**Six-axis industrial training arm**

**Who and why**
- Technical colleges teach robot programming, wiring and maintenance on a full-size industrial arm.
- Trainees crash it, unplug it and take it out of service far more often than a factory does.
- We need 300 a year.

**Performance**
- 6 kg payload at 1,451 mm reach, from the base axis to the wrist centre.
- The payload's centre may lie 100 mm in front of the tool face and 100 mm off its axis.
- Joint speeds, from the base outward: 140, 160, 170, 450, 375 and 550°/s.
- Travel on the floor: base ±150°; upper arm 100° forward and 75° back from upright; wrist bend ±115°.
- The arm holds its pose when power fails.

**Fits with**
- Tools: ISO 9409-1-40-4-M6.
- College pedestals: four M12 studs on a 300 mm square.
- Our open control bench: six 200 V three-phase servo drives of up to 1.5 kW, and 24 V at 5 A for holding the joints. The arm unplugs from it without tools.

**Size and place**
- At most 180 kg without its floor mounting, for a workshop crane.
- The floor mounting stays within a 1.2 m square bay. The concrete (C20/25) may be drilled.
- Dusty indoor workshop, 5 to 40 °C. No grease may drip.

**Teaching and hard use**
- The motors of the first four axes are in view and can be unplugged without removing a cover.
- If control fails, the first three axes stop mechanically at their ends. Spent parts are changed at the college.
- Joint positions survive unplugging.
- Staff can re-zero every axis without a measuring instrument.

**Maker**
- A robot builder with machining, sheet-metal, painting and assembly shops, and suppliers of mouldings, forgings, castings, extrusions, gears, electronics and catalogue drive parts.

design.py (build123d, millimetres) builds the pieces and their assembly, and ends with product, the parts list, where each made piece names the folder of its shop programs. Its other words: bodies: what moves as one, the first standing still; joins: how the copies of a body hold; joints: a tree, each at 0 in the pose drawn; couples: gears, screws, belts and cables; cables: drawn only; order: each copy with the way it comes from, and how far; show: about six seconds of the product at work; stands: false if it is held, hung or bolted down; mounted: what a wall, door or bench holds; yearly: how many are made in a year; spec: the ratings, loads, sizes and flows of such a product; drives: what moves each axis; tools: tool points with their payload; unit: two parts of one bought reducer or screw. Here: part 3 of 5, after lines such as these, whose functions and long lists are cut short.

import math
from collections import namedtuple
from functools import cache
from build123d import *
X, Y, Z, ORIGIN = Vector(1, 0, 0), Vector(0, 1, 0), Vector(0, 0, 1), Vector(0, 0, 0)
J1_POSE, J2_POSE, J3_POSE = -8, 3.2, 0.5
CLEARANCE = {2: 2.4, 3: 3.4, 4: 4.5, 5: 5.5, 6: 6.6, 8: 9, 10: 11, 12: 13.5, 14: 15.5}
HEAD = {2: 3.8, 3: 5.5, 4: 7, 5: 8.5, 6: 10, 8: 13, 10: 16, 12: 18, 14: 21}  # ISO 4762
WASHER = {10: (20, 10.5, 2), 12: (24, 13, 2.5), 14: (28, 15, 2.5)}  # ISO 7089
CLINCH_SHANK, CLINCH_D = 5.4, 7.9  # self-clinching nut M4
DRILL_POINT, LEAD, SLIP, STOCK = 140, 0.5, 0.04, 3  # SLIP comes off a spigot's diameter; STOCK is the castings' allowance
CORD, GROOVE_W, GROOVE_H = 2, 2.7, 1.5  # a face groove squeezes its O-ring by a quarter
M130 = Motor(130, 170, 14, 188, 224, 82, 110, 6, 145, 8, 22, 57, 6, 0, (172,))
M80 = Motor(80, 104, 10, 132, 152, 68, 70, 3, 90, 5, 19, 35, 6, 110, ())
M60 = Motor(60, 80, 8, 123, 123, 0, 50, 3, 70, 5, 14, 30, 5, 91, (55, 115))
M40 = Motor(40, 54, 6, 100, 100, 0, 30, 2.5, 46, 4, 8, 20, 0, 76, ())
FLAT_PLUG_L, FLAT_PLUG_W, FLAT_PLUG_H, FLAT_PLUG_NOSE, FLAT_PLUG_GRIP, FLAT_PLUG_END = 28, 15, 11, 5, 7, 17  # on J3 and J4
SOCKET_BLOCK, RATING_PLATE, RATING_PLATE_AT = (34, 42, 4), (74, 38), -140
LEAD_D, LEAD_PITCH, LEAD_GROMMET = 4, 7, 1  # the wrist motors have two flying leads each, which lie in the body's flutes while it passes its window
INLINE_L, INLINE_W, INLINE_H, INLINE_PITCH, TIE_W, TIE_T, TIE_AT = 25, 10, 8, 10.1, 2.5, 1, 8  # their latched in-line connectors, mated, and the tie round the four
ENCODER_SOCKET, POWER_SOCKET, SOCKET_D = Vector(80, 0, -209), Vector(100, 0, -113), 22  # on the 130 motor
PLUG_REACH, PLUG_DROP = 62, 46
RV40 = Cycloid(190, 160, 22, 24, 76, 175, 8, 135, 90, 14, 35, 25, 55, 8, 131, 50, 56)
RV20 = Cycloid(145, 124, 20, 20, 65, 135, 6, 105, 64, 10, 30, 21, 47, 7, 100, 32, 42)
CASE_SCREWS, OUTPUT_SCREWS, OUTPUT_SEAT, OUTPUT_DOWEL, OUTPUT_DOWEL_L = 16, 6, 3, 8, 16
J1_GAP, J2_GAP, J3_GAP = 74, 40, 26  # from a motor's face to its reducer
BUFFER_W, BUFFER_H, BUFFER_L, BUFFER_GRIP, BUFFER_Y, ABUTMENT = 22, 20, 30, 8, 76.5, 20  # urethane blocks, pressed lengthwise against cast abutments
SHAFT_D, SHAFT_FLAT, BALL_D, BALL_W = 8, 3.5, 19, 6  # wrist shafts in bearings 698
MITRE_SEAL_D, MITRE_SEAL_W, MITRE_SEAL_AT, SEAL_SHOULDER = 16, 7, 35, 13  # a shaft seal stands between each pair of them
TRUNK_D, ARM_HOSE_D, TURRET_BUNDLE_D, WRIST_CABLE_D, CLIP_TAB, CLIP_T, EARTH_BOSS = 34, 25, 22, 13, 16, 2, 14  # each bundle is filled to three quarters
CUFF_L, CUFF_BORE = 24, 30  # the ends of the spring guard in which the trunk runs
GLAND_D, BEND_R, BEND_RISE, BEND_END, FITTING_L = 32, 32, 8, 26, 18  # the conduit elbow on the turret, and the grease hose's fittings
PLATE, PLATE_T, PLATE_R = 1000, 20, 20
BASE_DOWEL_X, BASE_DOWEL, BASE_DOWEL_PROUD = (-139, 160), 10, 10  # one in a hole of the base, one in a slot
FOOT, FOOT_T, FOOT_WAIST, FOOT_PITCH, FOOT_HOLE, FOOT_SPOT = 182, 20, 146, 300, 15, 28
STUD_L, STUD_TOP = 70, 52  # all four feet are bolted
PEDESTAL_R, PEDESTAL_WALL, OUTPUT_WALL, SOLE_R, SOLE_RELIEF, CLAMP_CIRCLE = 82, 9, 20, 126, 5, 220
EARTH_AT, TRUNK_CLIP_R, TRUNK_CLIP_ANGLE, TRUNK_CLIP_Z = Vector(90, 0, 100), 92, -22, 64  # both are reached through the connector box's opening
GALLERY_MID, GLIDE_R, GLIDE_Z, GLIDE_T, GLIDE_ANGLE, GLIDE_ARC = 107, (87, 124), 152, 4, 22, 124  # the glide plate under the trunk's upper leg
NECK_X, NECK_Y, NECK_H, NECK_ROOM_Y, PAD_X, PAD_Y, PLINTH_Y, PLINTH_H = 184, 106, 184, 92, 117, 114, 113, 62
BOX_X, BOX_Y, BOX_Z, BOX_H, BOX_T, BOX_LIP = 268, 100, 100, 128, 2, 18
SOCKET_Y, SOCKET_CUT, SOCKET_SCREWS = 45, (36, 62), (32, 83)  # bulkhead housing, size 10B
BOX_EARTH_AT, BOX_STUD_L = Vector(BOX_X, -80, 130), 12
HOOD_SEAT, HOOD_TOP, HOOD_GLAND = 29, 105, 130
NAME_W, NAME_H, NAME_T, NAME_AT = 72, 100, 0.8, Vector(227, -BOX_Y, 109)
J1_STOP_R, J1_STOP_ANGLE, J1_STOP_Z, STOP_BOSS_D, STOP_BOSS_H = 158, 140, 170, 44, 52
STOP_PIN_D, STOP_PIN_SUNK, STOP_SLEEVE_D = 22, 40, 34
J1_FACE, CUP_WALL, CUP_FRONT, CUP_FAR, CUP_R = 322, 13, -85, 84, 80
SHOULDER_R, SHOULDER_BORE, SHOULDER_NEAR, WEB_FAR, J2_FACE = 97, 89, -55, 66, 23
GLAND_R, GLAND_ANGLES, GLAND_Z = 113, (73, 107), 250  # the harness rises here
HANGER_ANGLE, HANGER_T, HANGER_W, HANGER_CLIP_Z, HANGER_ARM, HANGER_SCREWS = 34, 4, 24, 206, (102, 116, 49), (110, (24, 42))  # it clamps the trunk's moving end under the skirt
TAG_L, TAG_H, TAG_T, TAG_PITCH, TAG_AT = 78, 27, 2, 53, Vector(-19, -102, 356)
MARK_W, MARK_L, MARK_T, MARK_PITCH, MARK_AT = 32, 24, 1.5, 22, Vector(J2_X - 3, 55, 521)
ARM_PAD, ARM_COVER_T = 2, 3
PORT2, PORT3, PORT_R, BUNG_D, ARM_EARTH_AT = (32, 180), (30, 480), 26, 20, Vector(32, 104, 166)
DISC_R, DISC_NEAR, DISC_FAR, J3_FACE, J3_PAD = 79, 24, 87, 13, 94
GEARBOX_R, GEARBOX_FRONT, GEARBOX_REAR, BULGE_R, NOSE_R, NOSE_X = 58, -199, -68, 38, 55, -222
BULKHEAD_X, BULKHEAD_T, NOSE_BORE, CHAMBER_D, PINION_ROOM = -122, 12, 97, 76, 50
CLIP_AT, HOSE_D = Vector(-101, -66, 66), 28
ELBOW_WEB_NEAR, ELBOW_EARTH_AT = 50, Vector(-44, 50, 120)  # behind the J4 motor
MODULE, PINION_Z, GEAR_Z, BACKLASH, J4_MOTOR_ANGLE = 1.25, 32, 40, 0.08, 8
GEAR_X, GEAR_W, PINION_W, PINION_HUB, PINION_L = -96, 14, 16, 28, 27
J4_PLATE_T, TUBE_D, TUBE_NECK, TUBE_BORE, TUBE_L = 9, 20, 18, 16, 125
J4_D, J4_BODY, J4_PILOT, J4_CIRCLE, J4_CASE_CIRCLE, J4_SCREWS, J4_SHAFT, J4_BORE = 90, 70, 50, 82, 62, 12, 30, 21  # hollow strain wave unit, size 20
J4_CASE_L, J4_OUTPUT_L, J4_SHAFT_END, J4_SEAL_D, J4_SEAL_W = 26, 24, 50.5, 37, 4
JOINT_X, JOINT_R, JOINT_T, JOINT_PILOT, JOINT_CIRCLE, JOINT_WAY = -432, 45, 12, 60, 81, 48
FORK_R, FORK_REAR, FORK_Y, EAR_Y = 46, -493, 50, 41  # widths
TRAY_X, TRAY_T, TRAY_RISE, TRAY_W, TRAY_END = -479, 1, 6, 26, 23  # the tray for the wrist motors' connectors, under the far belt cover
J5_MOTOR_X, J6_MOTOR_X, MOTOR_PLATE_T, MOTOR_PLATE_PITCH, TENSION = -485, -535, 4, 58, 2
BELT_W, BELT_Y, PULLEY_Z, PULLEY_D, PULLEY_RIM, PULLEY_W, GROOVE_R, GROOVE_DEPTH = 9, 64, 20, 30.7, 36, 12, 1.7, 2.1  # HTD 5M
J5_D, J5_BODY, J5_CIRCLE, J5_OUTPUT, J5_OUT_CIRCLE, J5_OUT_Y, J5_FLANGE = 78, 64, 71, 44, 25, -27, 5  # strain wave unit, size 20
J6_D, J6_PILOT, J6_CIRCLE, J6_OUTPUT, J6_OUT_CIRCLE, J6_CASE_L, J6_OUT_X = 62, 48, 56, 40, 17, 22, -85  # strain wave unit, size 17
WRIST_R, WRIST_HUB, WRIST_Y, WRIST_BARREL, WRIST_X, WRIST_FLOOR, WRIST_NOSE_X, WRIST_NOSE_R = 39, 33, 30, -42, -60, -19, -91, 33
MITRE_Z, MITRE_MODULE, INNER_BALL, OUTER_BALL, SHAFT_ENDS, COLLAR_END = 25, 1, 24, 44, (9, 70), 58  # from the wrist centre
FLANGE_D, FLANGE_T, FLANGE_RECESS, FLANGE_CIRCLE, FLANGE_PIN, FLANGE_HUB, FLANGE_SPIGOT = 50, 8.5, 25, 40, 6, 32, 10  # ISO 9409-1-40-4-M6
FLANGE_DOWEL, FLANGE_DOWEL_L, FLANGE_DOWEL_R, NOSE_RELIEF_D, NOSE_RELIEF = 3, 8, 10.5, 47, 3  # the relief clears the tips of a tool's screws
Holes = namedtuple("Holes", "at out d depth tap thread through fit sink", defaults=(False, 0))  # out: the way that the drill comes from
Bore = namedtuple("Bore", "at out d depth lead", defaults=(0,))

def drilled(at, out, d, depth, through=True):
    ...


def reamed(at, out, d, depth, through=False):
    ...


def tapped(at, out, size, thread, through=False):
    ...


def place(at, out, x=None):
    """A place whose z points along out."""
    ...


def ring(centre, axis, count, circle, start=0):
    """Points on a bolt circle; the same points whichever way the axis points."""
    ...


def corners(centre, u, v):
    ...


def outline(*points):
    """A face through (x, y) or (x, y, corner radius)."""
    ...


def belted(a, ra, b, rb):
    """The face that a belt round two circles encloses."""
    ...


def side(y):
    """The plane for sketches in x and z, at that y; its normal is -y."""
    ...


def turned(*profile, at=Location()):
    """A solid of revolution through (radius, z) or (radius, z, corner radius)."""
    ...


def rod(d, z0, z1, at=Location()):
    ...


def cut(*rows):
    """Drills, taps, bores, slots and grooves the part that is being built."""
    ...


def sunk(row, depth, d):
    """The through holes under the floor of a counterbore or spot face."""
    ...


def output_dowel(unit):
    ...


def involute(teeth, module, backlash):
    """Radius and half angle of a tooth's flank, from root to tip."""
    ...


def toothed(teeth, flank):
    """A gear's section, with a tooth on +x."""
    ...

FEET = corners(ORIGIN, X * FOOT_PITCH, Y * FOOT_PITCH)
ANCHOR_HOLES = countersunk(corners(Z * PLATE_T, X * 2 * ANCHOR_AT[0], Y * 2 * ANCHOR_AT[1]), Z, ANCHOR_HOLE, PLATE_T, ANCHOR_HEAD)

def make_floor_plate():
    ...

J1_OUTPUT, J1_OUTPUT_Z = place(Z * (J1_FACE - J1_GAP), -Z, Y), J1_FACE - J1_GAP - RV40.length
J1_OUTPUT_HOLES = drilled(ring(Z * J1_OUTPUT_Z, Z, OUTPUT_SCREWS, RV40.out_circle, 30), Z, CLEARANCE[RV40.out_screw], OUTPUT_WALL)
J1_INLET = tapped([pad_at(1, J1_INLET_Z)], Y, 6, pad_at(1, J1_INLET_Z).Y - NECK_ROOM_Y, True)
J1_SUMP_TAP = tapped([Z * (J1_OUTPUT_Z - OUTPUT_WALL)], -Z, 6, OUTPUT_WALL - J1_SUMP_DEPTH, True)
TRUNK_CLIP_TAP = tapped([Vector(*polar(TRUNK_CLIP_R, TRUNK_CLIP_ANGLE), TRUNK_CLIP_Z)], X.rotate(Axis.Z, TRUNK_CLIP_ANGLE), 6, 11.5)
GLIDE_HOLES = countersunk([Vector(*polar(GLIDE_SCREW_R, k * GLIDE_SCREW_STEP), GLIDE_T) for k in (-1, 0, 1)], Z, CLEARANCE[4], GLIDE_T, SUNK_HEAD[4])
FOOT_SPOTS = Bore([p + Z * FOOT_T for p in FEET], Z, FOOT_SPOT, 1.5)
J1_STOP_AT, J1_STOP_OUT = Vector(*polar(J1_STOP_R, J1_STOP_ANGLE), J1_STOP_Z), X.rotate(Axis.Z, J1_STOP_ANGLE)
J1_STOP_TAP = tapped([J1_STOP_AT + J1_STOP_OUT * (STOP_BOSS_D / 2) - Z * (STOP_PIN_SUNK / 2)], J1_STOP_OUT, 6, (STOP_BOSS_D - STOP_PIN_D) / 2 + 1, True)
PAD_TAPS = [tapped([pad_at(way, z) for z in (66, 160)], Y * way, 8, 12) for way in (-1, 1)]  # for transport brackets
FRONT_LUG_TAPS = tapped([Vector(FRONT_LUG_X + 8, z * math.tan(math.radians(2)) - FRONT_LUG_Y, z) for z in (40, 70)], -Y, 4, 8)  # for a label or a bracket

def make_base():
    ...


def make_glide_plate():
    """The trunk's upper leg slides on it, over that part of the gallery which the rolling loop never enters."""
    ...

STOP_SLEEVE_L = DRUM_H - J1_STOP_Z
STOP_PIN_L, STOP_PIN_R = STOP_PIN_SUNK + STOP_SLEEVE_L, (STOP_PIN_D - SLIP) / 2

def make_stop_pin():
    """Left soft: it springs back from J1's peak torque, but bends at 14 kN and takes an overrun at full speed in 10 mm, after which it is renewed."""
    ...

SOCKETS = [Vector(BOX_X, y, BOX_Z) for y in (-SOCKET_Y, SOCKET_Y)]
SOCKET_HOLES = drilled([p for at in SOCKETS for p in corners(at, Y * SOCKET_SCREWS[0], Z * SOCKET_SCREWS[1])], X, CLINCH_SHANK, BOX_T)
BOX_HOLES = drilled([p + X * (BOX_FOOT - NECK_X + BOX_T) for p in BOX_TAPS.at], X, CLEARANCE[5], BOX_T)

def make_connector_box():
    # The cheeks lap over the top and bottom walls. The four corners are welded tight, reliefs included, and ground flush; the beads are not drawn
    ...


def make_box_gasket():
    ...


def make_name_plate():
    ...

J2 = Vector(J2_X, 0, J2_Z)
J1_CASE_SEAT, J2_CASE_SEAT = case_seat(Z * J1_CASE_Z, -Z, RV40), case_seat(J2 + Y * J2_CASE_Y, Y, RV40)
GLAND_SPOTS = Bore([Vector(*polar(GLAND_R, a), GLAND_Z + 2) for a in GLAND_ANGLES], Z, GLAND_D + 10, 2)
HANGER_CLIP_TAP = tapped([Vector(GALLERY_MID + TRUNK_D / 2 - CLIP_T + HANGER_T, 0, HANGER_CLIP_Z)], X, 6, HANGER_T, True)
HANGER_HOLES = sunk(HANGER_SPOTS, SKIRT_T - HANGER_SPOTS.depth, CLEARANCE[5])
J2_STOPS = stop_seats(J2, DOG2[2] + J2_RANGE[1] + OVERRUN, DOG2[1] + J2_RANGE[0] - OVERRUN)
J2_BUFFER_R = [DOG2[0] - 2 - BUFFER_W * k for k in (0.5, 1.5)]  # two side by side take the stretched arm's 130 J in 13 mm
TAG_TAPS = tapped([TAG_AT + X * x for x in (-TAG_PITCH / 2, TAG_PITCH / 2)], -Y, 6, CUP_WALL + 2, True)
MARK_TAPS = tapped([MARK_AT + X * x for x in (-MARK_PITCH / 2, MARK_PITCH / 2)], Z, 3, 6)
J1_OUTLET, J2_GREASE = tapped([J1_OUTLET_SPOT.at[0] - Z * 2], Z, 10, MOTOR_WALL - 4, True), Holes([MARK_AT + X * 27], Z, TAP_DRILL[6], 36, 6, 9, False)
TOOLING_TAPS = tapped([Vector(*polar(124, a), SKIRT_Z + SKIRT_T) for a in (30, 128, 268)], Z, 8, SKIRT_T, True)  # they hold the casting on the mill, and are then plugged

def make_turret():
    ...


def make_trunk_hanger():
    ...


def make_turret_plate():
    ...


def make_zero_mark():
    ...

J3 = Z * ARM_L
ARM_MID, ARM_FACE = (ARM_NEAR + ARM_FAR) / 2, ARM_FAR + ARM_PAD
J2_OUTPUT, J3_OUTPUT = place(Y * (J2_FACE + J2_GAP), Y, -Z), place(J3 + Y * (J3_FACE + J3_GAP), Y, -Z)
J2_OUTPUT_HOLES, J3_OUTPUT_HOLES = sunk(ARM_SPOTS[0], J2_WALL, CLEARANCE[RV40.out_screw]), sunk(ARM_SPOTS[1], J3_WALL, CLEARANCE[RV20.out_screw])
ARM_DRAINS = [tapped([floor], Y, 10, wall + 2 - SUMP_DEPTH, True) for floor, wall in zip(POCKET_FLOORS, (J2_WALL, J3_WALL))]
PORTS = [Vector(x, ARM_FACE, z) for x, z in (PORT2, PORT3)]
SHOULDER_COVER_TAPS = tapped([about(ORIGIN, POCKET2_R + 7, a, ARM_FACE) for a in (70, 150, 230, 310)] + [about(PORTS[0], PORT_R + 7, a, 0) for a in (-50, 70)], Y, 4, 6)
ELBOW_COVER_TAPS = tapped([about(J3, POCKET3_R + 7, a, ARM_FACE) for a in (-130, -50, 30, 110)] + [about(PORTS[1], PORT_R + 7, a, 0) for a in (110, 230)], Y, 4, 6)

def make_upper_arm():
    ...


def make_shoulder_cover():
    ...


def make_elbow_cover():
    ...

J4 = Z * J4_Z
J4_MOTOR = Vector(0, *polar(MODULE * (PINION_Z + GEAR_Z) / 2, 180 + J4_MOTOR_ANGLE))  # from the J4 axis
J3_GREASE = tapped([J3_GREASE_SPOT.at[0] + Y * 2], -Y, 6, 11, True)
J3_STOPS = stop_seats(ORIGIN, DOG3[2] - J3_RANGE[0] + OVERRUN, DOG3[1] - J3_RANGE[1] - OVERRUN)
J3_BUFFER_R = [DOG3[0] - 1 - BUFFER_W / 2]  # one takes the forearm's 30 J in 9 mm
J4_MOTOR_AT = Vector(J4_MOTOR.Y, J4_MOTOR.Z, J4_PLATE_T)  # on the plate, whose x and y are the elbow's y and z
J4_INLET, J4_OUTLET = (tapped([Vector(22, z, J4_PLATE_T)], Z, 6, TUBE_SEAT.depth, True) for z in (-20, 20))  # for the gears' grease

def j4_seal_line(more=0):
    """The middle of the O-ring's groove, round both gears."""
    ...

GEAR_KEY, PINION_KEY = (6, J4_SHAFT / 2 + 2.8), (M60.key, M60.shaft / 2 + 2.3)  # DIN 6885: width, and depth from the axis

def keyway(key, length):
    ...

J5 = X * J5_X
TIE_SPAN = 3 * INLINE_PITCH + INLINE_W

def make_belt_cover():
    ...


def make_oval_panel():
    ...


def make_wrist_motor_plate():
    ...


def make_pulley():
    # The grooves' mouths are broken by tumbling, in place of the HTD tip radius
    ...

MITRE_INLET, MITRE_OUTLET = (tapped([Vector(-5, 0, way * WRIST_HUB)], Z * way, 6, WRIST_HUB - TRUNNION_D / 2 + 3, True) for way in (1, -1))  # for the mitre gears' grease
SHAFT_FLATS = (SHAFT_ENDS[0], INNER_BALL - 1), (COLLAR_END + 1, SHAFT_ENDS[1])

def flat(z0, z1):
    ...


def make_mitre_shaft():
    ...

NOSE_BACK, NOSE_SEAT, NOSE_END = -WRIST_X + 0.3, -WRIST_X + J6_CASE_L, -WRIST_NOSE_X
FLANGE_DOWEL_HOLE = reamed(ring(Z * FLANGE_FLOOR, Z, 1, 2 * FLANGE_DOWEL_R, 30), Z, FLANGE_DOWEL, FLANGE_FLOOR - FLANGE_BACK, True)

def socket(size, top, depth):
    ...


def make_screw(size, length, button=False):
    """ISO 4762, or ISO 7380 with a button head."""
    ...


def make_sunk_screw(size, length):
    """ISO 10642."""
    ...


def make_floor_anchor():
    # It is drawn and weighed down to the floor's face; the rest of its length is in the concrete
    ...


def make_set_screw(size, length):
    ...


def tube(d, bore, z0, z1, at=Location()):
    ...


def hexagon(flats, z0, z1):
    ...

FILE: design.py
def make_nut(size, flats, h):
    """ISO 4032."""
    r, corner, bevel = flats / 2, 0.583 * flats, 0.11 * h
    with BuildPart() as nut:
        hexagon(flats, 0, h)
        add(turned((size / 2, 0), (r, 0), (corner, bevel), (corner, h - bevel), (r, h), (size / 2, h)), mode=Mode.INTERSECT)
    return nut.part


@cache
def make_o_ring(bore, cord):
    return Solid.make_torus((bore + cord) / 2, cord / 2)


def make_oil_seal(unit):
    r, rim, w = unit.sleeve / 2, unit.seal / 2, unit.seal_w
    return turned((rim, 0), (rim, w), (rim - 2, w), (rim - 2, 2), (r + 3, 2), (r + 3, w - 1), (r + 1, w - 1), (r, w - 3), (r + 1, 0))


def grooved(circle, cord, z, way):
    """An O-ring's groove in a face."""
    add(tube(circle + 1.4 * cord, circle - 1.4 * cord, z, z + way * 0.75 * cord), mode=Mode.SUBTRACT)


def rotor_room(motor):
    return 0.5 * motor.frame, -0.52 * motor.length, -0.14 * motor.length


def flat_sockets(motor):
    """The power plug's place and the encoder plug's; their leads leave along x, toward the flange."""
    return [place(Vector(motor.frame / 2 + SOCKET_BLOCK[2], way * (FLAT_PLUG_W + 1) / 2, -motor.sockets), X, Z) for way in (POWER, ENCODER)]


def lead_outlets(motor):
    return [place(Vector(motor.frame / 2 + LEAD_GROMMET, way * LEAD_PITCH / 2, -motor.sockets), X) for way in (POWER, ENCODER)]


POWER, ENCODER = -1, 1  # the side on which each stands, and on which its plug is keyed
PLUG_HOLES = drilled([Vector(way * (FLAT_PLUG_L / 2 - 2.5), way * (FLAT_PLUG_W / 2 - 2.2), FLAT_PLUG_GRIP) for way in (-1, 1)], Z, CLEARANCE[2], FLAT_PLUG_GRIP)


def plug_taps(motor):
    return tapped([(at * Pos(p.X, p.Y)).position for at in flat_sockets(motor) for p in PLUG_HOLES.at], X, 2, 6)


def plug_nose(way, play=0):
    """One corner is cut off as a key."""
    x, y = 8 + play, way * (5 + play)
    return Solid.extrude(outline((-x, -y), (x, -y), (x, y - 3 * way), (x - 3, y), (-x, y)), Z * (-FLAT_PLUG_NOSE - play))


def make_flat_plug(way):
    """Two screws hold it on its motor, and a boss grips its lead."""
    with BuildPart() as plug:
        with BuildSketch():
            RectangleRounded(FLAT_PLUG_L, FLAT_PLUG_W, 1.5)
        extrude(amount=FLAT_PLUG_H)
        chamfer(plug.edges().group_by(Axis.Z)[-1], 0.8)
        with BuildSketch(Plane.XY.offset(FLAT_PLUG_GRIP)):
            with Locations([(p.X, p.Y) for p in PLUG_HOLES.at]):
                Rectangle(5, 4.6)
        extrude(amount=FLAT_PLUG_H, mode=Mode.SUBTRACT)
        add([plug_nose(way), rod(FLAT_PLUG_H - 2, FLAT_PLUG_L / 2, FLAT_PLUG_END, place(Z * FLAT_PLUG_H / 2, X))])
        cut(PLUG_HOLES)
    return plug.part


def inline_block(start, end, wall=0, mode=Mode.ADD):
    """A length of an in-line connector, which lies on z = 0 and is mated along y."""
    with BuildSketch(side(end)) as block:
        with Locations((0, INLINE_H / 2)):
            RectangleRounded(INLINE_W - 2 * wall, INLINE_H - 2 * wall, 0.5)
    extrude(block.sketch, end - start, mode=mode)


def make_lead_plug():
    """The motor's half, with its pins in a shroud and the catch on its back."""
    with BuildPart() as plug:
        inline_block(-4, INLINE_L / 2)
        inline_block(-4, 3, 0.9, Mode.SUBTRACT)
        extrude(Plane.YZ * outline((-3, INLINE_H), (0, INLINE_H), (0, INLINE_H + 1), (-1, INLINE_H + 1)), 1.5, both=True)
    return plug.part


def make_lead_socket():
    """The harness's half, with a thumb latch."""
    latch = (-7, 0), (-6, 0), (-6, 1.5), (0.1, 1.5), (0.1, 0.2), (1, 0.2), (2.5, 1.5), (2.5, 2.5), (-12, 2.8), (-12, 1.8), (-7, 1.5)
    with BuildPart() as half:
        inline_block(-INLINE_L / 2, -4)
        inline_block(-4, 2.5, 1)
        extrude(Plane.YZ * outline(*[(y, INLINE_H + z) for y, z in latch]), 2, both=True)
    return half.part


def make_connector_tie():
    """z = 0 is the tray's upper face."""
    with BuildPart() as tie:
        with BuildSketch(side(0)):
            with Locations((0, (INLINE_H - TRAY_T) / 2)):
                RectangleRounded(TIE_SPAN + 2 * TIE_T, INLINE_H + TRAY_T + 2 * TIE_T, TIE_T)
                Rectangle(TIE_SPAN, INLINE_H + TRAY_T, mode=Mode.SUBTRACT)
        extrude(amount=TIE_W / 2, both=True)
        with Locations((-TIE_SPAN / 2 - 2.5, 0, INLINE_H)):
            Box(4, TIE_W + 2, 3.5)
    return tie.part


def make_motor(motor):
    """A housed servo motor: the flange's face is z = 0, the sockets look toward +x."""
    h, notch = motor.frame / 2, motor.circle / math.sqrt(8) - HEAD[motor.screw] / 2 - 1.2
    screws = ring(ORIGIN, Z, 2 if motor is M40 else 4, motor.circle, 45)
    with BuildPart() as case:
        with BuildSketch():
            Rectangle(motor.frame, motor.frame)
            Circle(motor.corner / 2, mode=Mode.INTERSECT)
        extrude(amount=-motor.flange)
        seams = motor.flange, 0.22 * motor.length, 0.62 * motor.length, motor.body
        for start, end, less in zip(seams, seams[1:], (0, 0.015 * motor.frame, 0)):  # shield, stator, brake
            wide, narrow = h - less, notch - 1
            quarter = [(wide, narrow), (notch + 0.1 * h, narrow), (narrow, notch + 0.1 * h), (narrow, wide)]
            extrude(Plane.XY.offset(-start) * outline(*[(x * c - y * s, x * s + y * c, 0.03 * h) for c, s in ((1, 0), (0, 1), (-1, 0), (0, -1)) for x, y in quarter]), start - end)
        for z in motor.seams:
            with BuildSketch(Plane.XY.offset(-z)):
                Rectangle(motor.frame + 2, motor.frame + 2)
                Rectangle(motor.frame - 3.5, motor.frame - 3.5, mode=Mode.SUBTRACT)
            extrude(amount=0.6, both=True, mode=Mode.SUBTRACT)
        add(turned((0, 0), (motor.pilot / 2 - SLIP / 2, 0), (motor.pilot / 2 - SLIP / 2, motor.pilot_h - LEAD), (motor.pilot / 2 - LEAD, motor.pilot_h), (0, motor.pilot_h)))
        if motor.cap:
            add(turned((0, -motor.body), (0.86 * h, -motor.body), (0.84 * h, -motor.body - 4), (motor.cap / 2 + 1, -motor.body - 4), (motor.cap / 2, -motor.length, 0.06 * h), (0, -motor.length)))
            nose = ENCODER_SOCKET.X if motor is M130 else h + 4
            extrude(Plane.XY.offset(-motor.body - 3) * outline((0, -0.28 * h), (nose, -0.28 * h, 2), (nose, 0.28 * h, 2), (0, 0.28 * h)), motor.body + 3.5 - motor.length)
        if motor is not M40:
            grooved(motor.pilot + (8 if motor is M130 else 5), 2 if motor is M130 else 1.5, 0, -1)
        if motor is M80:  # the cap's centre screw
            add(turned((0, 1), (5, 1), (5, -0.5), (3, -2), (0, -2), at=Pos(0, 0, -motor.length)))
            socket(3, -motor.length - 2, -2)
        if motor is M130:
            with BuildSketch(Plane.XY.offset(-seams[1] - 2)):  # the stator's grooves
                with Locations([(x, way * h) for x in (-30, -15, 0, 15, 30) for way in (-1, 1)]):
                    Circle(4)
            extrude(amount=seams[1] + 4 - seams[2], mode=Mode.SUBTRACT)
            with BuildSketch(Plane.YZ.offset(h - 3)):
                with Locations((0, POWER_SOCKET.Z)):
                    RectangleRounded(42, 44, 3)
            extrude(amount=POWER_SOCKET.X - h + 3)
            add([tube(SOCKET_D, SOCKET_D - 6, 0, 12, place(p, X)) for p in (ENCODER_SOCKET, POWER_SOCKET)])
            with BuildSketch(Plane.YZ.offset(3 - h)):
                with Locations((0, RATING_PLATE_AT)):
                    RectangleRounded(*RATING_PLATE, 2)
            extrude(amount=-3.5)
            add([turned((0, 0), (3, 0), (3, -2, 1), (0, -2), at=Pos(p)) for p in ring(Z * (-motor.body - 4), Z, 3, motor.cap + 15, 60)])  # the cap's screws
        elif motor is M40:
            add([rod(LEAD_D + 2, -2 * LEAD_GROMMET, 0, at) for at in lead_outlets(motor)])
        else:  # the block for the two flat plugs
            with BuildSketch(Plane.YZ.offset(h - 2)):
                with Locations((0, -motor.sockets)):
                    RectangleRounded(*SOCKET_BLOCK[:2], 2)
            extrude(amount=2 + SOCKET_BLOCK[2], taper=3)
            add([at * plug_nose(way, 0.1) for at, way in zip(flat_sockets(motor), (POWER, ENCODER))], mode=Mode.SUBTRACT)
            cut(plug_taps(motor))
        d, back, front = rotor_room(motor)
        add([rod(d + 1, back - 1, front + 1), rod(motor.shaft + 0.1, -0.9 * motor.length, motor.pilot_h)], mode=Mode.SUBTRACT)
        cut(drilled(screws, Z, CLEARANCE[motor.screw], motor.flange))
    return case.part


def key(width, reach, z0, z1):
    with BuildSketch(Plane.YZ) as slot:
        with Locations((0, (z0 + z1) / 2)):
            SlotOverall(z1 - z0, width, rotation=90)
    extrude(slot.sketch, reach)


def end_screw(motor):
    return 6 if motor is M130 else 5


def make_rotor(motor):
    with BuildPart() as rotor:
        add(turned((0, 1 - 0.9 * motor.length), (motor.shaft / 2, 1 - 0.9 * motor.length), (motor.shaft / 2, motor.shaft_l - LEAD), (motor.shaft / 2 - LEAD, motor.shaft_l), (0, motor.shaft_l)))
        add(rod(*rotor_room(motor)))
        if motor.key:
            key(motor.key - 0.02, motor.shaft / 2 + 2, 12 if motor is M60 else 10, motor.shaft_l - 2)
        else:
            flat(7, motor.shaft_l)
        if motor.cap:
            cut(tapped([Z * motor.shaft_l], Z, end_screw(motor), 16))
    return rotor.part


def make_cycloid_case(unit):
    """z = 0 is the end toward the motor."""
    r, top = unit.pilot / 2 - SLIP / 2, unit.flange_at + unit.flange
    with BuildPart() as case:
        add(turned((unit.output / 2 + 0.1, 0), (r - 1, 0), (r, 1), (r, 10), (r - 1.5, 10), (r - 1.5, 12.8), (r, 12.8), (r, unit.flange_at), (unit.d / 2, unit.flange_at), (unit.d / 2, top), (r, top),
                   (r, unit.length - 5), (r - 1, unit.length - 4), (unit.output / 2 + 0.1, unit.length - 4)))
        add(tube(unit.output + 8.4, unit.output, unit.flange_at - 0.1, top + 0.1), mode=Mode.SUBTRACT)
        cut(drilled(ring(Z * top, Z, CASE_SCREWS, unit.circle, 180 / CASE_SCREWS), Z, CLEARANCE[unit.screw], unit.flange))
    return case.part


def cycloid_taps(unit):
    return tapped(ring(Z * unit.length, Z, OUTPUT_SCREWS, unit.out_circle), Z, unit.out_screw, 2 * unit.out_screw)

def make_cycloid_output(unit):
    r, top, room = unit.output / 2 - SLIP / 2, unit.flange_at + unit.flange, unit.flange_at - (0 if unit is RV40 else 6)
    with BuildPart() as output:
        add(turned((unit.sleeve / 2 + 3, 2), (r, 2), (r, unit.flange_at), (r + 4, unit.flange_at), (r + 4, top), (r, top), (r, unit.length - LEAD), (r - LEAD, unit.length), (unit.gear / 2 + 0.1, unit.length),
                   (unit.gear / 2 + 0.1, room), (unit.sleeve / 2 + 3, room)))
        cut(cycloid_taps(unit), reamed([output_dowel(unit)], Z, OUTPUT_DOWEL, OUTPUT_DOWEL_L / 2 + 1))
    return output.part


def gear_end(gap, unit):
    return gap + (40 if unit is RV40 else 30)


def make_input_gear(motor, unit, gap):
    """Sold with the reducer, bored for the motor; z = 0 is the motor's face. Its teeth are not drawn."""
    start, end = motor.pilot_h + 1, gear_end(gap, unit)
    with BuildPart() as gear:
        add(turned((motor.shaft / 2 + LEAD, start), (unit.sleeve / 2, start), (unit.sleeve / 2, end - 21), (unit.gear / 2, end - 19), (unit.gear / 2, end), (CLEARANCE[end_screw(motor)] / 2, end),
                   (CLEARANCE[end_screw(motor)] / 2, motor.shaft_l), (motor.shaft / 2 + 0.01, motor.shaft_l), (motor.shaft / 2 + 0.01, start + LEAD)))
        keyway((motor.key, motor.shaft / 2 + 2.5), motor.shaft_l - 1)
    return gear.part


def make_motor_plug():
    """A circular elbow plug: it screws on along -z, and its cable leaves toward +x."""
    with BuildPart() as plug:
        add(turned((SOCKET_D / 2, 1), (14, 1), (15.5, 3), (15.5, 21), (13, 23), (13, 28), (15, 29), (15, 36), (12.5, 37), (12.5, PLUG_REACH), (0, PLUG_REACH), (0, 12), (SOCKET_D / 2, 12)))
        add(Solid.make_sphere(13).moved(Pos(0, 0, PLUG_REACH)))
        add(turned((0, 0), (12.4, 0), (12.4, 20), (15, 21), (15, 32), (11, 34), (11, PLUG_DROP), (0, PLUG_DROP), at=place(Z * PLUG_REACH, X)))
        extrude(Plane.YZ.offset(36) * outline((-17, PLUG_REACH - 5, 2), (17, PLUG_REACH - 5, 2), (17, PLUG_REACH + 5, 2), (-17, PLUG_REACH + 5, 2)), 8)
        add([rod(5, PLUG_REACH, PLUG_REACH + 7, Pos(40, y)) for y in (-13.8, 13.8)])  # the cable clamp's screws
        with BuildSketch(Plane.XY.offset(5)):  # the coupling ring's flutes
            with PolarLocations(17.2, 12):
                Circle(2.5)
        extrude(amount=14, mode=Mode.SUBTRACT)
    return plug.part


J4_CASE_TAPS = tapped(ring(ORIGIN, Z, J4_SCREWS, J4_CASE_CIRCLE, 15), Z, 4, 10)
J4_FRONT = -J4_CASE_L - J4_OUTPUT_L
GEAR_AT = GEAR_X - BULKHEAD_X


def make_j4_case():
    """The hollow strain wave unit lies along z; z = 0 seats on the bulkhead."""
    with BuildPart() as case:
        add(turned((18, 4), ((J4_PILOT - SLIP) / 2 - LEAD, 4), ((J4_PILOT - SLIP) / 2, 4 - LEAD), ((J4_PILOT - SLIP) / 2, 0), (J4_BODY / 2, 0), (J4_BODY / 2, -J4_CASE_L - 4), (J4_BODY / 2 + 2, -J4_CASE_L - 4),
                   (J4_BODY / 2 + 2, -J4_CASE_L - 14), (26, -J4_CASE_L - 14), (26, -6), (18, -6)))
        cut(J4_CASE_TAPS)
    return case.part


def make_j4_output():
    with BuildPart() as output:
        add(turned((J4_D / 2, -J4_CASE_L), (J4_D / 2, J4_FRONT), ((J4_BODY - SLIP) / 2, J4_FRONT), ((J4_BODY - SLIP) / 2, J4_FRONT - 3.5), ((J4_BODY - SLIP) / 2 - LEAD, J4_FRONT - 4), (J4_SHAFT / 2 + 0.05, J4_FRONT - 4),
                   (J4_SHAFT / 2 + 0.05, J4_FRONT + 6), (24, J4_FRONT + 6), (24, -8), (25.5, -8), (25.5, -J4_CASE_L - 14.1), (J4_BODY / 2 + 2.1, -J4_CASE_L - 14.1), (J4_BODY / 2 + 2.1, -J4_CASE_L - 3.9),
                   (J4_BODY / 2 + 0.1, -J4_CASE_L - 3.9), (J4_BODY / 2 + 0.1, -J4_CASE_L)))
        cut(drilled(ring(Z * -J4_CASE_L, Z, J4_SCREWS, J4_CIRCLE, 15), Z, CLEARANCE[4], J4_OUTPUT_L))
    return output.part


def make_j4_wave():
    r, end = J4_SHAFT / 2, GEAR_AT + GEAR_W
    with BuildPart() as wave:
        add(turned((J4_BORE / 2, J4_FRONT - 4), (r, J4_FRONT - 4), (r, -20), (23.9, -20), (23.9, -9), (17.95, -9), (17.95, GEAR_AT), (r, GEAR_AT), (r, end), (14.3, end), (14.3, end + 1.6), (r, end + 1.6), (r, J4_SHAFT_END - LEAD),
                   (r - LEAD, J4_SHAFT_END), (J4_BORE / 2, J4_SHAFT_END)))
        key(GEAR_KEY[0] - 0.02, GEAR_KEY[1] - 0.3, GEAR_AT + 0.5, end - 0.5)
        add(rod(J4_BORE, 0, end), mode=Mode.SUBTRACT)
    return wave.part


def make_small_seal(shaft, d, w):
    """Its lip points along z, to the grease."""
    r, rim = shaft / 2, d / 2
    return turned((rim, 0), (rim, w), (rim - 1.2, w), (rim - 1.2, 1.2), (r + 1.2, 1.2), (r + 1.2, w - 0.5), (r, w - 1), (r + 0.6, 0))


def make_j4_plate_o_ring():
    line = j4_seal_line().outer_wire()
    with BuildPart() as o_ring:
        with BuildSketch(Plane(line @ 0, z_dir=line % 0)):
            Circle(CORD / 2)
        sweep(path=line)
    return o_ring.part


def make_circlip():
    with BuildPart() as clip:
        add(tube(37, 28.6, 0, 1.5))
        extrude(outline((0, 0), (25, -3), (25, 3)), 2, mode=Mode.SUBTRACT)
    return clip.part


# The wrist's strain wave units lie along z, measured from the wrist centre.
J5_OUTPUT_TAPS = tapped(ring(Z * -J5_OUT_Y, Z, 8, J5_OUT_CIRCLE, 22.5), -Z, 4, 9.5)
J6_OUTPUT_TAPS = tapped(ring(Z * -J6_OUT_X, Z, 6, J6_OUT_CIRCLE), Z, 4, 7.5)


def make_j5_case():
    r = (J5_BODY - SLIP) / 2
    with BuildPart() as case:
        add(turned((J5_OUTPUT / 2 + 0.1, 33), (r - 1, 33), (r, 34), (r, FORK_Y), (J5_D / 2, FORK_Y), (J5_D / 2, FORK_Y + J5_FLANGE), (14, FORK_Y + J5_FLANGE), (14, COLLAR_END - 1), (5.55, COLLAR_END - 1), (5.55, FORK_Y + 1),
                   (25.5, FORK_Y + 1), (25.5, 35), (J5_OUTPUT / 2 + 0.1, 35)))
        cut(drilled(ring(Z * (FORK_Y + J5_FLANGE), Z, 8, J5_CIRCLE, 22.5), Z, CLEARANCE[3], J5_FLANGE))
    return case.part


def make_j5_output():
    r = (J5_OUTPUT - SLIP) / 2
    with BuildPart() as output:
        add(turned((0, -J5_OUT_Y), (r - LEAD, -J5_OUT_Y), (r, LEAD - J5_OUT_Y), (r, 35.1), (25.4, 35.1), (25.4, FORK_Y + 0.9), (24, FORK_Y + 0.9), (24, 40), (0, 40)))
        cut(J5_OUTPUT_TAPS)
    return output.part


def make_j5_wave():
    with BuildPart() as wave:
        add(turned((0, 41), (23.9, 41), (23.9, FORK_Y), (5.5, FORK_Y), (5.5, COLLAR_END), (SHAFT_D / 2, COLLAR_END), (SHAFT_D / 2, SHAFT_ENDS[1] - LEAD), (SHAFT_D / 2 - LEAD, SHAFT_ENDS[1]), (0, SHAFT_ENDS[1])))
        flat(*SHAFT_FLATS[1])
    return wave.part


def make_j6_case():
    r = (J6_PILOT - SLIP) / 2
    with BuildPart() as case:
        add(turned((20, -WRIST_X - 3), (r - LEAD, -WRIST_X - 3), (r, -WRIST_X - 2.5), (r, -WRIST_X), (J6_D / 2, -WRIST_X), (J6_D / 2, NOSE_SEAT), (J6_OUTPUT / 2 + 0.1, NOSE_SEAT), (J6_OUTPUT / 2 + 0.1, NOSE_SEAT - 2),
                   (23, NOSE_SEAT - 2), (23, -WRIST_X + 0.9), (20, -WRIST_X + 0.9)))
        cut(drilled(ring(Z * NOSE_SEAT, Z, 8, J6_CIRCLE, 22.5), Z, CLEARANCE[3], J6_CASE_L))
    return case.part


def make_j6_output():
    with BuildPart() as output:
        add(turned((FLANGE_SPIGOT / 2, 73), (21.5, 73), (21.5, -WRIST_X + 1), (22.9, -WRIST_X + 1), (22.9, NOSE_SEAT - 2.1), (J6_OUTPUT / 2, NOSE_SEAT - 2.1), (J6_OUTPUT / 2, -J6_OUT_X), (FLANGE_SPIGOT / 2, -J6_OUT_X)))
        cut(J6_OUTPUT_TAPS, reamed([Vector(p.X, p.Y, -J6_OUT_X) for p in FLANGE_DOWEL_HOLE.at], Z, FLANGE_DOWEL, FLANGE_DOWEL_L / 2 + 0.5))
    return output.part


J6_WAVE_END = SHAFT_ENDS[1] + 3.5


def make_j6_wave():
    """Its D-bore ends just clear of the shaft, so that the end screw draws it against the collar."""
    with BuildPart() as wave:
        add(turned((CLEARANCE[4] / 2, COLLAR_END), (9, COLLAR_END), (9, 62), (21.4, 62), (21.4, 72), (4.5, 72), (4.5, J6_WAVE_END), (CLEARANCE[4] / 2, J6_WAVE_END)))
        with BuildSketch(Plane.XY.offset(COLLAR_END + 1)):
            Circle(SHAFT_D / 2)
            split(bisect_by=Plane.YZ.offset(SHAFT_FLAT + 0.02), keep=Keep.BOTTOM)
        extrude(amount=SHAFT_ENDS[1] + 0.2 - COLLAR_END - 1, mode=Mode.SUBTRACT)
        add(rod(SHAFT_D, COLLAR_END, COLLAR_END + 1), mode=Mode.SUBTRACT)
    return wave.part


MITRE_TAP = tapped([Vector(10, 0, 19)], X, 4, 10 - SHAFT_FLAT, True)


def make_mitre_gear():
    """Straight bevel teeth on a 45 degree cone whose apex is the origin; a tooth lies on +x."""
    pitch = MITRE_Z * MITRE_MODULE / 2
    cone = pitch * math.sqrt(2)
    flank = [(math.pi / 4 + math.atan((r - cone) / cone), r * a) for r, a in involute(MITRE_Z * math.sqrt(2), MITRE_MODULE, 0.12)]
    flank = [(math.tan(tilt), half / (cone * math.sin(tilt) / math.cos(tilt - math.pi / 4))) for tilt, half in flank]
    with BuildPart() as gear:
        loft([Plane.XY.offset(z) * toothed(MITRE_Z, [(r * z, a) for r, a in flank]) for z in (7, 15)], ruled=True)
        add(turned((0, 9.5), (8.2, 9.5), (9.7, 8), (13.6, 11.4), (11, 14), (0, 14)), mode=Mode.INTERSECT)
        add(turned((0, 13), (10, 13), (10, INNER_BALL - 1), (5.5, INNER_BALL - 1), (5.5, INNER_BALL), (0, INNER_BALL)))
        cut(drilled([Z * INNER_BALL], Z, SHAFT_D, INNER_BALL), MITRE_TAP)
    return gear.part


def make_belt(centres):
    """HTD 5M; its teeth are not drawn."""
    with BuildPart() as belt:
        with BuildSketch():
            SlotCenterToCenter(centres, PULLEY_D + 3.4)
            SlotCenterToCenter(centres, PULLEY_D, mode=Mode.SUBTRACT)
        extrude(amount=BELT_W / 2, both=True)
    return belt.part


def make_buffer():
    with BuildPart() as buffer:
        with BuildSketch():
            RectangleRounded(BUFFER_W - 0.5, BUFFER_H, 2)
        extrude(amount=BUFFER_L)
        sink = Bore([Z * BUFFER_L], Z, HEAD[5] + 1, BUFFER_L - BUFFER_GRIP)
        cut(sink, sunk(sink, BUFFER_GRIP, CLEARANCE[5]))
    return buffer.part


@cache
def make_dowel(d, length):
    """ISO 2338."""
    return turned((0, 0), (0.4 * d, 0), (d / 2, 0.1 * d), (d / 2, length - 0.1 * d), (0.4 * d, length), (0, length))


def make_grease_fitting():
    with BuildPart() as fitting:
        add(turned((0, -5), (3, -5), (3, 0), (4.8, 0), (4.8, FITTING_L), (0, FITTING_L)))
        hexagon(10, 0, 8)
        add([rod(3, -5, 6), rod(6, 6, FITTING_L)], mode=Mode.SUBTRACT)
    return fitting.part


def make_grease_nipple():
    with BuildPart() as nipple:
        add(turned((0, -5), (3, -5), (3, 3), (2.2, 3), (2.2, 6), (3.2, 7.5, 1), (1.6, 10), (0, 10)))
        hexagon(7, 0, 3)
    return nipple.part


def make_socket():
    """Bulkhead housing 10B with its insert and two levers; z = 0 is the box's face, y its length."""
    with BuildPart() as housing:
        with BuildSketch():
            RectangleRounded(43, 93, 4)
        extrude(amount=4)
        with BuildSketch():
            RectangleRounded(43, 72, 5)
        extrude(amount=HOOD_SEAT)
        with BuildSketch():
            RectangleRounded(SOCKET_CUT[0] - 2, SOCKET_CUT[1] - 2, 3)
        extrude(amount=-8)
        with BuildSketch(Plane.XY.offset(HOOD_SEAT)):
            RectangleRounded(30, 56, 3)
        extrude(amount=12)
        for way in (1, -1):
            lever = [(way * y, z, r) for y, z, r in ((2, 8, 2), (22, 8, 6), (42, 26, 6), (40, 46, 5), (14, 48, 4), (12, 36, 2), (22, 34, 3), (20, 22, 4), (2, 20, 2))]
            for x in (21.5, -24):
                extrude(Plane.YZ.offset(x) * outline(*lever), 2.5)
            add(rod(7, -25.5, 25.5, place(Vector(0, way * 13, 14), X)))  # its pivot
        cut(drilled(corners(Z * 4, X * SOCKET_SCREWS[0], Y * SOCKET_SCREWS[1]), Z, CLEARANCE[4], 4))
    return housing.part


def make_hood():
    with BuildPart() as hood:
        loft([Plane.XY.offset(z) * outline(*[(a * w, b * h, 5) for a, b in ((1, 1), (-1, 1), (-1, -1), (1, -1))]) for z, w, h in ((HOOD_SEAT, 21.3, 36), (HOOD_SEAT + 36, 21.3, 36), (HOOD_TOP, 20, 26))], ruled=True)
        with BuildSketch(Plane.XY.offset(HOOD_SEAT)):
            RectangleRounded(30.2, 56.2, 3)
        extrude(amount=13, mode=Mode.SUBTRACT)
        add(rod(25, HOOD_TOP - 30, HOOD_TOP), mode=Mode.SUBTRACT)
        for way in (1, -1):
            extrude(Plane.YZ.offset(way * 19.4) * outline((-27, 66, 2), (27, 66, 2), (20, 97, 2), (-20, 97, 2)), way * 3, mode=Mode.SUBTRACT)  # a sunk panel in each side
            add([rod(4, 20, 25, place(Vector(0, y, HOOD_SEAT + 3.5), X * way)) for y in (-17, 17)])  # the levers hook over these pins
    return hood.part


def make_gland(thread, bore):
    with BuildPart() as gland:
        hexagon(thread + 4, 0, 5)
        hexagon(thread + 2, 8, 18)
        add(turned((0, -9), (thread / 2, -9), (thread / 2, 18), (thread / 2 - 1, 23), (bore / 2 + 1, HOOD_GLAND - HOOD_TOP), (0, HOOD_GLAND - HOOD_TOP)))
        add(rod(bore, -9, 30), mode=Mode.SUBTRACT)
    return gland.part


def make_gland_nut():
    with BuildPart() as nut:
        hexagon(GLAND_D + 6, 0, 5)
        add(rod(GLAND_D, 0, 5), mode=Mode.SUBTRACT)
    return nut.part


BEND_TOP = BEND_RISE + BEND_R


def make_conduit_elbow():
    """Its thread points to -z, and the hose leaves toward +x."""
    r, bore = GLAND_D / 2, ARM_HOSE_D / 2
    with BuildPart() as bend:
        add(rod(GLAND_D, -9, BEND_RISE))
        hexagon(GLAND_D + 4, 0, 5)
        add(rod(ARM_HOSE_D, -9, BEND_RISE), mode=Mode.SUBTRACT)
        with BuildSketch(Plane.XY.offset(BEND_RISE)):
            Circle(r)
            Circle(bore, mode=Mode.SUBTRACT)
        revolve(axis=Axis((BEND_R, 0, BEND_RISE), Y), revolution_arc=90)
        add(turned((bore, 0), (r + 2, 0), (r + 2, BEND_END - 6), (r - 1, BEND_END), (bore, BEND_END), at=place(Vector(BEND_R, 0, BEND_TOP), X)))
    return bend.part


def make_bung():
    """z = 0 lies on the cover's inner face."""
    r = BUNG_D / 2 + 0.2
    return turned((r - 3, -2), (r - 0.5, -2), (r + 1, 0), (r, 0), (r, ARM_COVER_T), (r + 2.5, ARM_COVER_T), (r + 1.5, ARM_COVER_T + 1.5), (0, ARM_COVER_T + 1.5), (0, ARM_COVER_T), (r - 3, ARM_COVER_T))


def make_wrist_grommet():
    """z = 0 lies on the end of the neck's spigot."""
    bore, r = WRIST_CABLE_D / 2, JOINT_WAY / 2 + 0.4
    return turned((bore, -1), (r + 2, -1), (r + 2, 0), (r, 0), (r, 8), (r - 1, 9), (bore, 9))


def in_clip(d, along=0):
    """The middle of a hose in its P-clip, whose screw is z and whose hose runs along x."""
    return along, -d / 2 - 11, d / 2 - CLIP_T


def make_hose_clip(d):
    hose = place(Vector(in_clip(d)), X)
    with BuildPart() as clip:
        with BuildSketch():
            add(belted((0, 0), CLIP_TAB / 2, (0, -9), CLIP_TAB / 2))
            Circle(CLEARANCE[6] / 2, mode=Mode.SUBTRACT)
        extrude(amount=CLIP_T)
        add(rod(d + 5, -CLIP_TAB / 2 - 0.5, CLIP_TAB / 2 + 0.5, hose))
        add(rod(d, -CLIP_TAB, CLIP_TAB, hose), mode=Mode.SUBTRACT)
    return clip.part


LUG_T, LUG_END = 0.8, (18, 0, 2.7)


def make_earth_lug():
    with BuildPart() as lug:
        with BuildSketch():
            add(belted((0, 0), 5, (9, 0), 2))
            Circle(2.65, mode=Mode.SUBTRACT)
        extrude(amount=LUG_T)
        add(tube(5.2, 4, -10, 0, place(Vector(LUG_END), X)))
    return lug.part


def make_clinch_nut():
    return turned((2, -0.9), (CLINCH_SHANK / 2, -0.9), (CLINCH_SHANK / 2, 0), (CLINCH_D / 2, 0), (CLINCH_D / 2, 2), (2, 2))


def make_washer(size):
    d, bore, t = WASHER[size]
    return tube(d, bore, 0, t)


SEAL_T = 1


def make_seal_washer(size):
    """It shuts the input gear's bore, which passes inside the oil seal."""
    return tube(HEAD[size] + 1, size + 0.1, 0, SEAL_T)


# ================================================================ where everything stands
BASE = Pos(0, 0, PLATE_T)
TURRET = BASE * Rot(0, 0, J1_POSE)
ARM = TURRET * Pos(J2) * Rot(0, J2_POSE, 0)
ELBOW = ARM * Pos(J3) * Rot(0, J3_POSE, 0)
FORE = ELBOW * Pos(J4)
WRIST = FORE * Pos(J5)
DRIVE1, DRIVE2, DRIVE3 = TURRET * place(Z * J1_FACE, -Z), TURRET * place(J2 + Y * J2_FACE, Y, -Z), ELBOW * place(Y * J3_FACE, Y, -Z)  # z runs from the motor into the reducer
UNIT1, UNIT2, UNIT3 = DRIVE1 * Pos(0, 0, J1_GAP), DRIVE2 * Pos(0, 0, J2_GAP), DRIVE3 * Pos(0, 0, J3_GAP)
UNIT4, UNIT5, UNIT6, CROSS = FORE * place(X * BULKHEAD_X, X), WRIST * place(ORIGIN, -Y, Z), WRIST * place(ORIGIN, -X), WRIST * place(ORIGIN, Y, -X)
J4_PLATE = FORE * place(X * GEARBOX_REAR, X)
DRIVE4 = J4_PLATE * place(J4_MOTOR_AT, -Z, -X)
MESH = Rot(0, 0, 180 + J4_MOTOR_ANGLE)  # turns the gear's first tooth toward the pinion
PINION = J4_PLATE * Pos(J4_MOTOR.Y, J4_MOTOR.Z, GEAR_X - GEARBOX_REAR - 1) * Rot(0, 0, J4_MOTOR_ANGLE + 180 / PINION_Z)
ROTOR4 = PINION * place(Z * (GEARBOX_REAR + J4_PLATE_T - GEAR_X + 1), -Z)
DRIVE5, DRIVE6 = FORE * place(Vector(J5_MOTOR_X, -FORK_Y, 0), -Y), FORE * place(Vector(J6_MOTOR_X, FORK_Y, 0), Y)
WRIST_MOTORS = DRIVE5 * Rot(0, 0, -90), DRIVE6 * Rot(0, 0, 90)  # their leads point down
FLAT_PLUGS = [at * socket_at for at, motor in ((DRIVE3, M80), (DRIVE4, M60)) for socket_at in flat_sockets(motor)]
TRAY = FORE * place(Vector(TRAY_X, FORK_Y, 0), Y)
INLINES = [TRAY * Pos((k - 1.5) * INLINE_PITCH, 0, TRAY_RISE + TRAY_T) for k in range(4)]  # power and encoder of J6, then of J5
GLIDE, HANGER = BASE * Pos(0, 0, GLIDE_Z) * Rot(0, 0, GLIDE_ANGLE), TURRET * Rot(0, 0, HANGER_ANGLE)
OUTPUTS = (BASE * J1_OUTPUT, RV40), (ARM * J2_OUTPUT, RV40), (ARM * J3_OUTPUT, RV20)
COVERS = FORE * place(Y * -FORK_Y, -Y), FORE * place(Y * FORK_Y, Y)
INPUT6 = WRIST * place(ORIGIN, -X, -Y)  # a gap of this gear meets a tooth of the cross shaft's
INNER, OUTER = Pos(0, 0, COLLAR_END), Pos(0, 0, COLLAR_END + PULLEY_W) * Rot(180, 0, 0)  # a pulley with its rim inward or outward
PULLEYS = DRIVE5 * Pos(0, 0, -FORK_Y) * INNER, UNIT5 * OUTER, DRIVE6 * Pos(0, 0, -FORK_Y) * INNER, CROSS * OUTER
PLUGS = [drive * place(at, X, drop) for drive, drop in ((DRIVE1, Z), (DRIVE2, -Y)) for at in (POWER_SOCKET, ENCODER_SOCKET)]
HOODS = [BASE * place(at, X) for at in SOCKETS]
BUFFERS = [frame * seat * Pos(r, 0, 0) for frame, seats, radii in ((TURRET, J2_STOPS, J2_BUFFER_R), (ELBOW, J3_STOPS, J3_BUFFER_R)) for seat in seats for r in radii]
RISERS = [TURRET * Pos(p.X, p.Y, GLAND_Z) * Rot(0, 0, GLAND_ANGLES[1] + 8) for p in GLAND_SPOTS.at]
FITTINGS = BASE * place(J1_INLET.at[0] - Y * J1_INLET.depth, -Y), BASE * place(J1_SUMP_TAP.at[0], -Z)
CLIPS = BASE * place(TRUNK_CLIP_TAP.at[0], TRUNK_CLIP_TAP.out, Z.cross(TRUNK_CLIP_TAP.out)), ELBOW * place(CLIP_AT, -Y)
TRUNK_CLIPS = CLIPS[0], HANGER * place(HANGER_CLIP_TAP.at[0] - X * HANGER_T, -X, -Y)  # the trunk runs along -x through both
LUGS = BASE * place(EARTH_AT, X, -Z), ARM * place(ARM_EARTH_AT, Y, Z), ELBOW * place(ELBOW_EARTH_AT, -Y, -Z), BASE * place(BOX_EARTH_AT - X * BOX_T, -X, -Z)
GEAR_ENDS = [drive * Pos(0, 0, gear_end(gap, unit)) for drive, gap, unit in ((DRIVE1, J1_GAP, RV40), (DRIVE2, J2_GAP, RV40), (DRIVE3, J3_GAP, RV20))]


def on(frame, rows, grip=0):
    """A place over each hole, grip above its mouth."""
    return [frame * place(at + row.out * grip, row.out) for row in ([rows] if isinstance(rows, Holes) else rows) for at in row.at]


def motor_screws(drive, motor):
    return [drive * place(p, -Z) for p in ring(Z * -motor.flange, Z, 2 if motor is M40 else 4, motor.circle, 45)]


if __name__ == "__main__":
    big_motor, big_rotor, small_motor, small_rotor = make_motor(M130), make_rotor(M130), make_motor(M40), make_rotor(M40)
    big_case, big_output, big_seal, plug, buffer, nipple = make_cycloid_case(RV40), make_cycloid_output(RV40), make_oil_seal(RV40), make_motor_plug(), make_buffer(), make_grease_nipple()
    nut, bulkhead, hood, hood_gland, arm_gland, gland_nut = make_nut(12, 18, 10.8), make_socket(), make_hood(), make_gland(25, 18), make_gland(GLAND_D, ARM_HOSE_D), make_gland_nut()
    cover, panel, motor_plate, pulley, shaft, mitre = make_belt_cover(), make_oval_panel(), make_wrist_motor_plate(), make_pulley(), make_mitre_shaft(), make_mitre_gear()
    stud, washer, inner_ring, outer_ring = rod(12, -STUD_L, 0), make_washer(12), tube(11.5, SHAFT_D, 0, BALL_W), tube(BALL_D, 11.6, 0, BALL_W)
    small_washer, seal_washer, clinch_nut, lug = make_washer(10), make_seal_washer(6), make_clinch_nut(), make_earth_lug()
    big_washer, fitting, bung, anchor, trunk_clip = make_washer(14), make_grease_fitting(), make_bung(), make_floor_anchor(), make_hose_clip(TRUNK_D)
    power_plug, encoder_plug, lead_plug, lead_socket = make_flat_plug(POWER), make_flat_plug(ENCODER), make_lead_plug(), make_lead_socket()
    cuff, mitre_seal = tube(TRUNK_D, CUFF_BORE, -CUFF_L / 2, CUFF_L / 2), make_small_seal(SHAFT_D, MITRE_SEAL_D, MITRE_SEAL_W)
    balls = [at * Pos(0, 0, z) for at in (CROSS, INPUT6) for z in (INNER_BALL, OUTER_BALL)]
    assembly = Compound(children=[
        Location() * make_floor_plate(),  # Floor plate-1
        *[Pos(p) * anchor for p in ANCHOR_HOLES.at],  # Floor anchor
        *[BASE * Pos(x, 0, BASE_DOWEL_PROUD - 28) * make_dowel(BASE_DOWEL, 28) for x in BASE_DOWEL_X],  # Base dowel
        *[BASE * Pos(p + Z * STUD_TOP) * stud for p in FEET],  # Foot stud
        *[at * washer for at in on(BASE, sunk(FOOT_SPOTS, FOOT_T, FOOT_HOLE))],  # Foot washer
        *[at * nut for at in on(BASE, sunk(FOOT_SPOTS, FOOT_T, FOOT_HOLE), WASHER[12][2])],  # Foot nut
        BASE * make_base(),  # Base-1
        *[at * make_set_screw(8, 10) for at in on(BASE, PAD_TAPS, -0.2) + on(TURRET, TOOLING_TAPS)],  # Blanking screw
        *[at * make_set_screw(4, 6) for at in on(BASE, FRONT_LUG_TAPS)],  # Lug blanking screw
        BASE * Pos(J1_STOP_AT - Z * STOP_PIN_SUNK) * make_stop_pin(),  # Stop pin-1
        BASE * Pos(J1_STOP_AT) * tube(STOP_SLEEVE_D, STOP_PIN_D - 0.5, 0, STOP_SLEEVE_L),  # Stop sleeve-1
        *[at * make_set_screw(6, 10) for at in on(BASE, J1_STOP_TAP, STOP_PIN_R + 10 - STOP_BOSS_D / 2)],  # Stop pin screw
        *[at * fitting for at in FITTINGS],  # Grease hose fitting
        *[at * trunk_clip for at in TRUNK_CLIPS],  # Trunk clip
        *[at * place(Vector(in_clip(TRUNK_D)), X) * cuff for at in TRUNK_CLIPS],  # Guard cuff
        GLIDE * make_glide_plate(),  # Glide plate-1
        *[at * make_sunk_screw(4, 12) for at in on(GLIDE, GLIDE_HOLES)],  # Glide plate screw
        HANGER * make_trunk_hanger(),  # Trunk hanger-1
        *[at * make_screw(5, 18) for at in on(TURRET, HANGER_HOLES)],  # Hanger screw
        TRUNK_CLIPS[1] * Pos(0, 0, CLIP_T) * make_screw(6, 6, True),  # Hanger clip screw-1
        *[at * lug for at in LUGS],  # Earth lug
        *[at * Pos(0, 0, LUG_T) * make_screw(5, 8) for at in LUGS[:3]],  # Earth screw
        LUGS[3] * Pos(0, 0, -BOX_T) * turned((0, 0), (2.5, 0), (2.5, BOX_STUD_L - 0.6), (1.9, BOX_STUD_L), (0, BOX_STUD_L)),  # Earth stud-1
        LUGS[3] * Pos(0, 0, LUG_T) * make_nut(5, 8, 4.7),  # Earth nut-1
        BASE * place(Vector(NECK_X, 0, BOX_Z), X) * make_box_gasket(),  # Box gasket-1
        BASE * make_connector_box(),  # Connector box-1
        *[at * make_screw(5, 12) for at in on(BASE, BOX_HOLES)],  # Box screw
        BASE * place(NAME_AT, -Y) * make_name_plate(),  # Name plate-1
        *[at * bulkhead for at in HOODS],  # Socket

        *[BASE * place(p - X * BOX_T, -X) * clinch_nut for p in SOCKET_HOLES.at],  # Clinch nut
        *[at * make_screw(4, 10) for at in on(BASE, SOCKET_HOLES, 4)],  # Socket screw
        *[at * hood for at in HOODS],  # Hood
        *[at * Pos(0, 0, HOOD_TOP) * hood_gland for at in HOODS],  # Hood gland
        TURRET * make_turret(),  # Turret-1
        TURRET * place(TAG_AT, -Y) * make_turret_plate(),  # Turret plate-1
        *[at * make_screw(6, 12, True) for at in on(TURRET, TAG_TAPS, TAG_T)],  # Turret plate screw
        TURRET * Pos(MARK_AT) * make_zero_mark(),  # Zero mark-1
        *[at * make_screw(3, 6, True) for at in on(TURRET, MARK_TAPS, MARK_T)],  # Zero mark screw
        RISERS[0] * make_gland(GLAND_D, TURRET_BUNDLE_D),  # Turret gland-1
        RISERS[1] * make_conduit_elbow(),  # Conduit elbow-1
        *[at * big_motor for at in (DRIVE1, DRIVE2)],  # Main motor
        *[at * big_rotor for at in (DRIVE1, DRIVE2)],  # Main motor rotor
        *[at * make_screw(8, 25) for drive in (DRIVE1, DRIVE2) for at in motor_screws(drive, M130)],  # Main motor screw
        *[at * Pos(0, 0, -0.5) * make_o_ring(116, 2) for at in (DRIVE1, DRIVE2)],  # Main motor O-ring
        *[at * plug for at in PLUGS],  # Motor plug
        *[at * Pos(0, 0, M130.pilot_h + 3) * big_seal for at in (DRIVE1, DRIVE2)],  # Main oil seal
        DRIVE1 * make_input_gear(M130, RV40, J1_GAP),  # J1 input gear-1
        *[at * seal_washer for at in GEAR_ENDS[:2]],  # Main seal washer
        GEAR_ENDS[0] * Pos(0, 0, SEAL_T) * make_screw(6, 70),  # J1 end screw-1
        DRIVE2 * make_input_gear(M130, RV40, J2_GAP),  # J2 input gear-1
        GEAR_ENDS[1] * Pos(0, 0, SEAL_T) * make_screw(6, 35),  # J2 end screw-1
        *[at * big_case for at in (UNIT1, UNIT2)],  # Main reducer case
        *[at * big_output for at, _ in OUTPUTS[:2]],  # Main reducer output
        *[at * Pos(output_dowel(unit) - Z * (OUTPUT_DOWEL_L / 2)) * make_dowel(OUTPUT_DOWEL, OUTPUT_DOWEL_L) for at, unit in OUTPUTS],  # Output dowel
        *[at * Pos(0, 0, 11.4) * make_o_ring(157, 2) for at in (UNIT1, UNIT2)],  # Main case O-ring
        *[at * Pos(0, 0, RV40.length + GROOVE_H - CORD / 2) * make_o_ring(RV40.o_ring, CORD) for at in (UNIT1, UNIT2)],  # Main output O-ring
        *[at * make_screw(8, 35) for at in on(TURRET, [J1_CASE_SEAT[1], J2_CASE_SEAT[1]], RV40.flange)],  # Main case screw
        *[BASE * place(p - Z * OUTPUT_WALL, -Z) * make_screw(14, 40) for p in J1_OUTPUT_HOLES.at],  # J1 output screw
        *[at * big_washer for at in on(ARM, J2_OUTPUT_HOLES)],  # J2 output washer
        *[at * make_screw(14, 40) for at in on(ARM, J2_OUTPUT_HOLES, WASHER[14][2])],  # J2 output screw
        *[at * make_set_screw(10, 10) for at in on(TURRET, J1_OUTLET) + on(ARM, ARM_DRAINS)],  # Grease plug
        *[at * make_set_screw(6, 8) for at in on(J4_PLATE, J4_OUTLET) + on(WRIST, MITRE_OUTLET, -0.2)],  # Gear room plug
        *[at * nipple for at in on(BASE, J1_INLET) + on(TURRET, J2_GREASE) + on(ELBOW, J3_GREASE) + on(J4_PLATE, J4_INLET) + on(WRIST, MITRE_INLET)],  # Grease nipple
        *[at * buffer for at in BUFFERS],  # Stop buffer
        *[at * Pos(0, 0, BUFFER_GRIP) * make_screw(5, 18) for at in BUFFERS],  # Buffer screw
        ARM * make_upper_arm(),  # Upper arm-1
        ARM * make_shoulder_cover(),  # Shoulder cover-1
        ARM * make_elbow_cover(),  # Elbow cover-1
        *[at * make_screw(4, 8, True) for at in on(ARM, [SHOULDER_COVER_TAPS, ELBOW_COVER_TAPS], ARM_COVER_T)],  # Arm cover screw
        *[ARM * place(hub + Y * ARM_FACE, Y) * bung for hub in (ORIGIN, J3)],  # Cover bung
        *[ARM * place(p + Y * ARM_COVER_T, Y) * arm_gland for p in PORTS],  # Arm gland
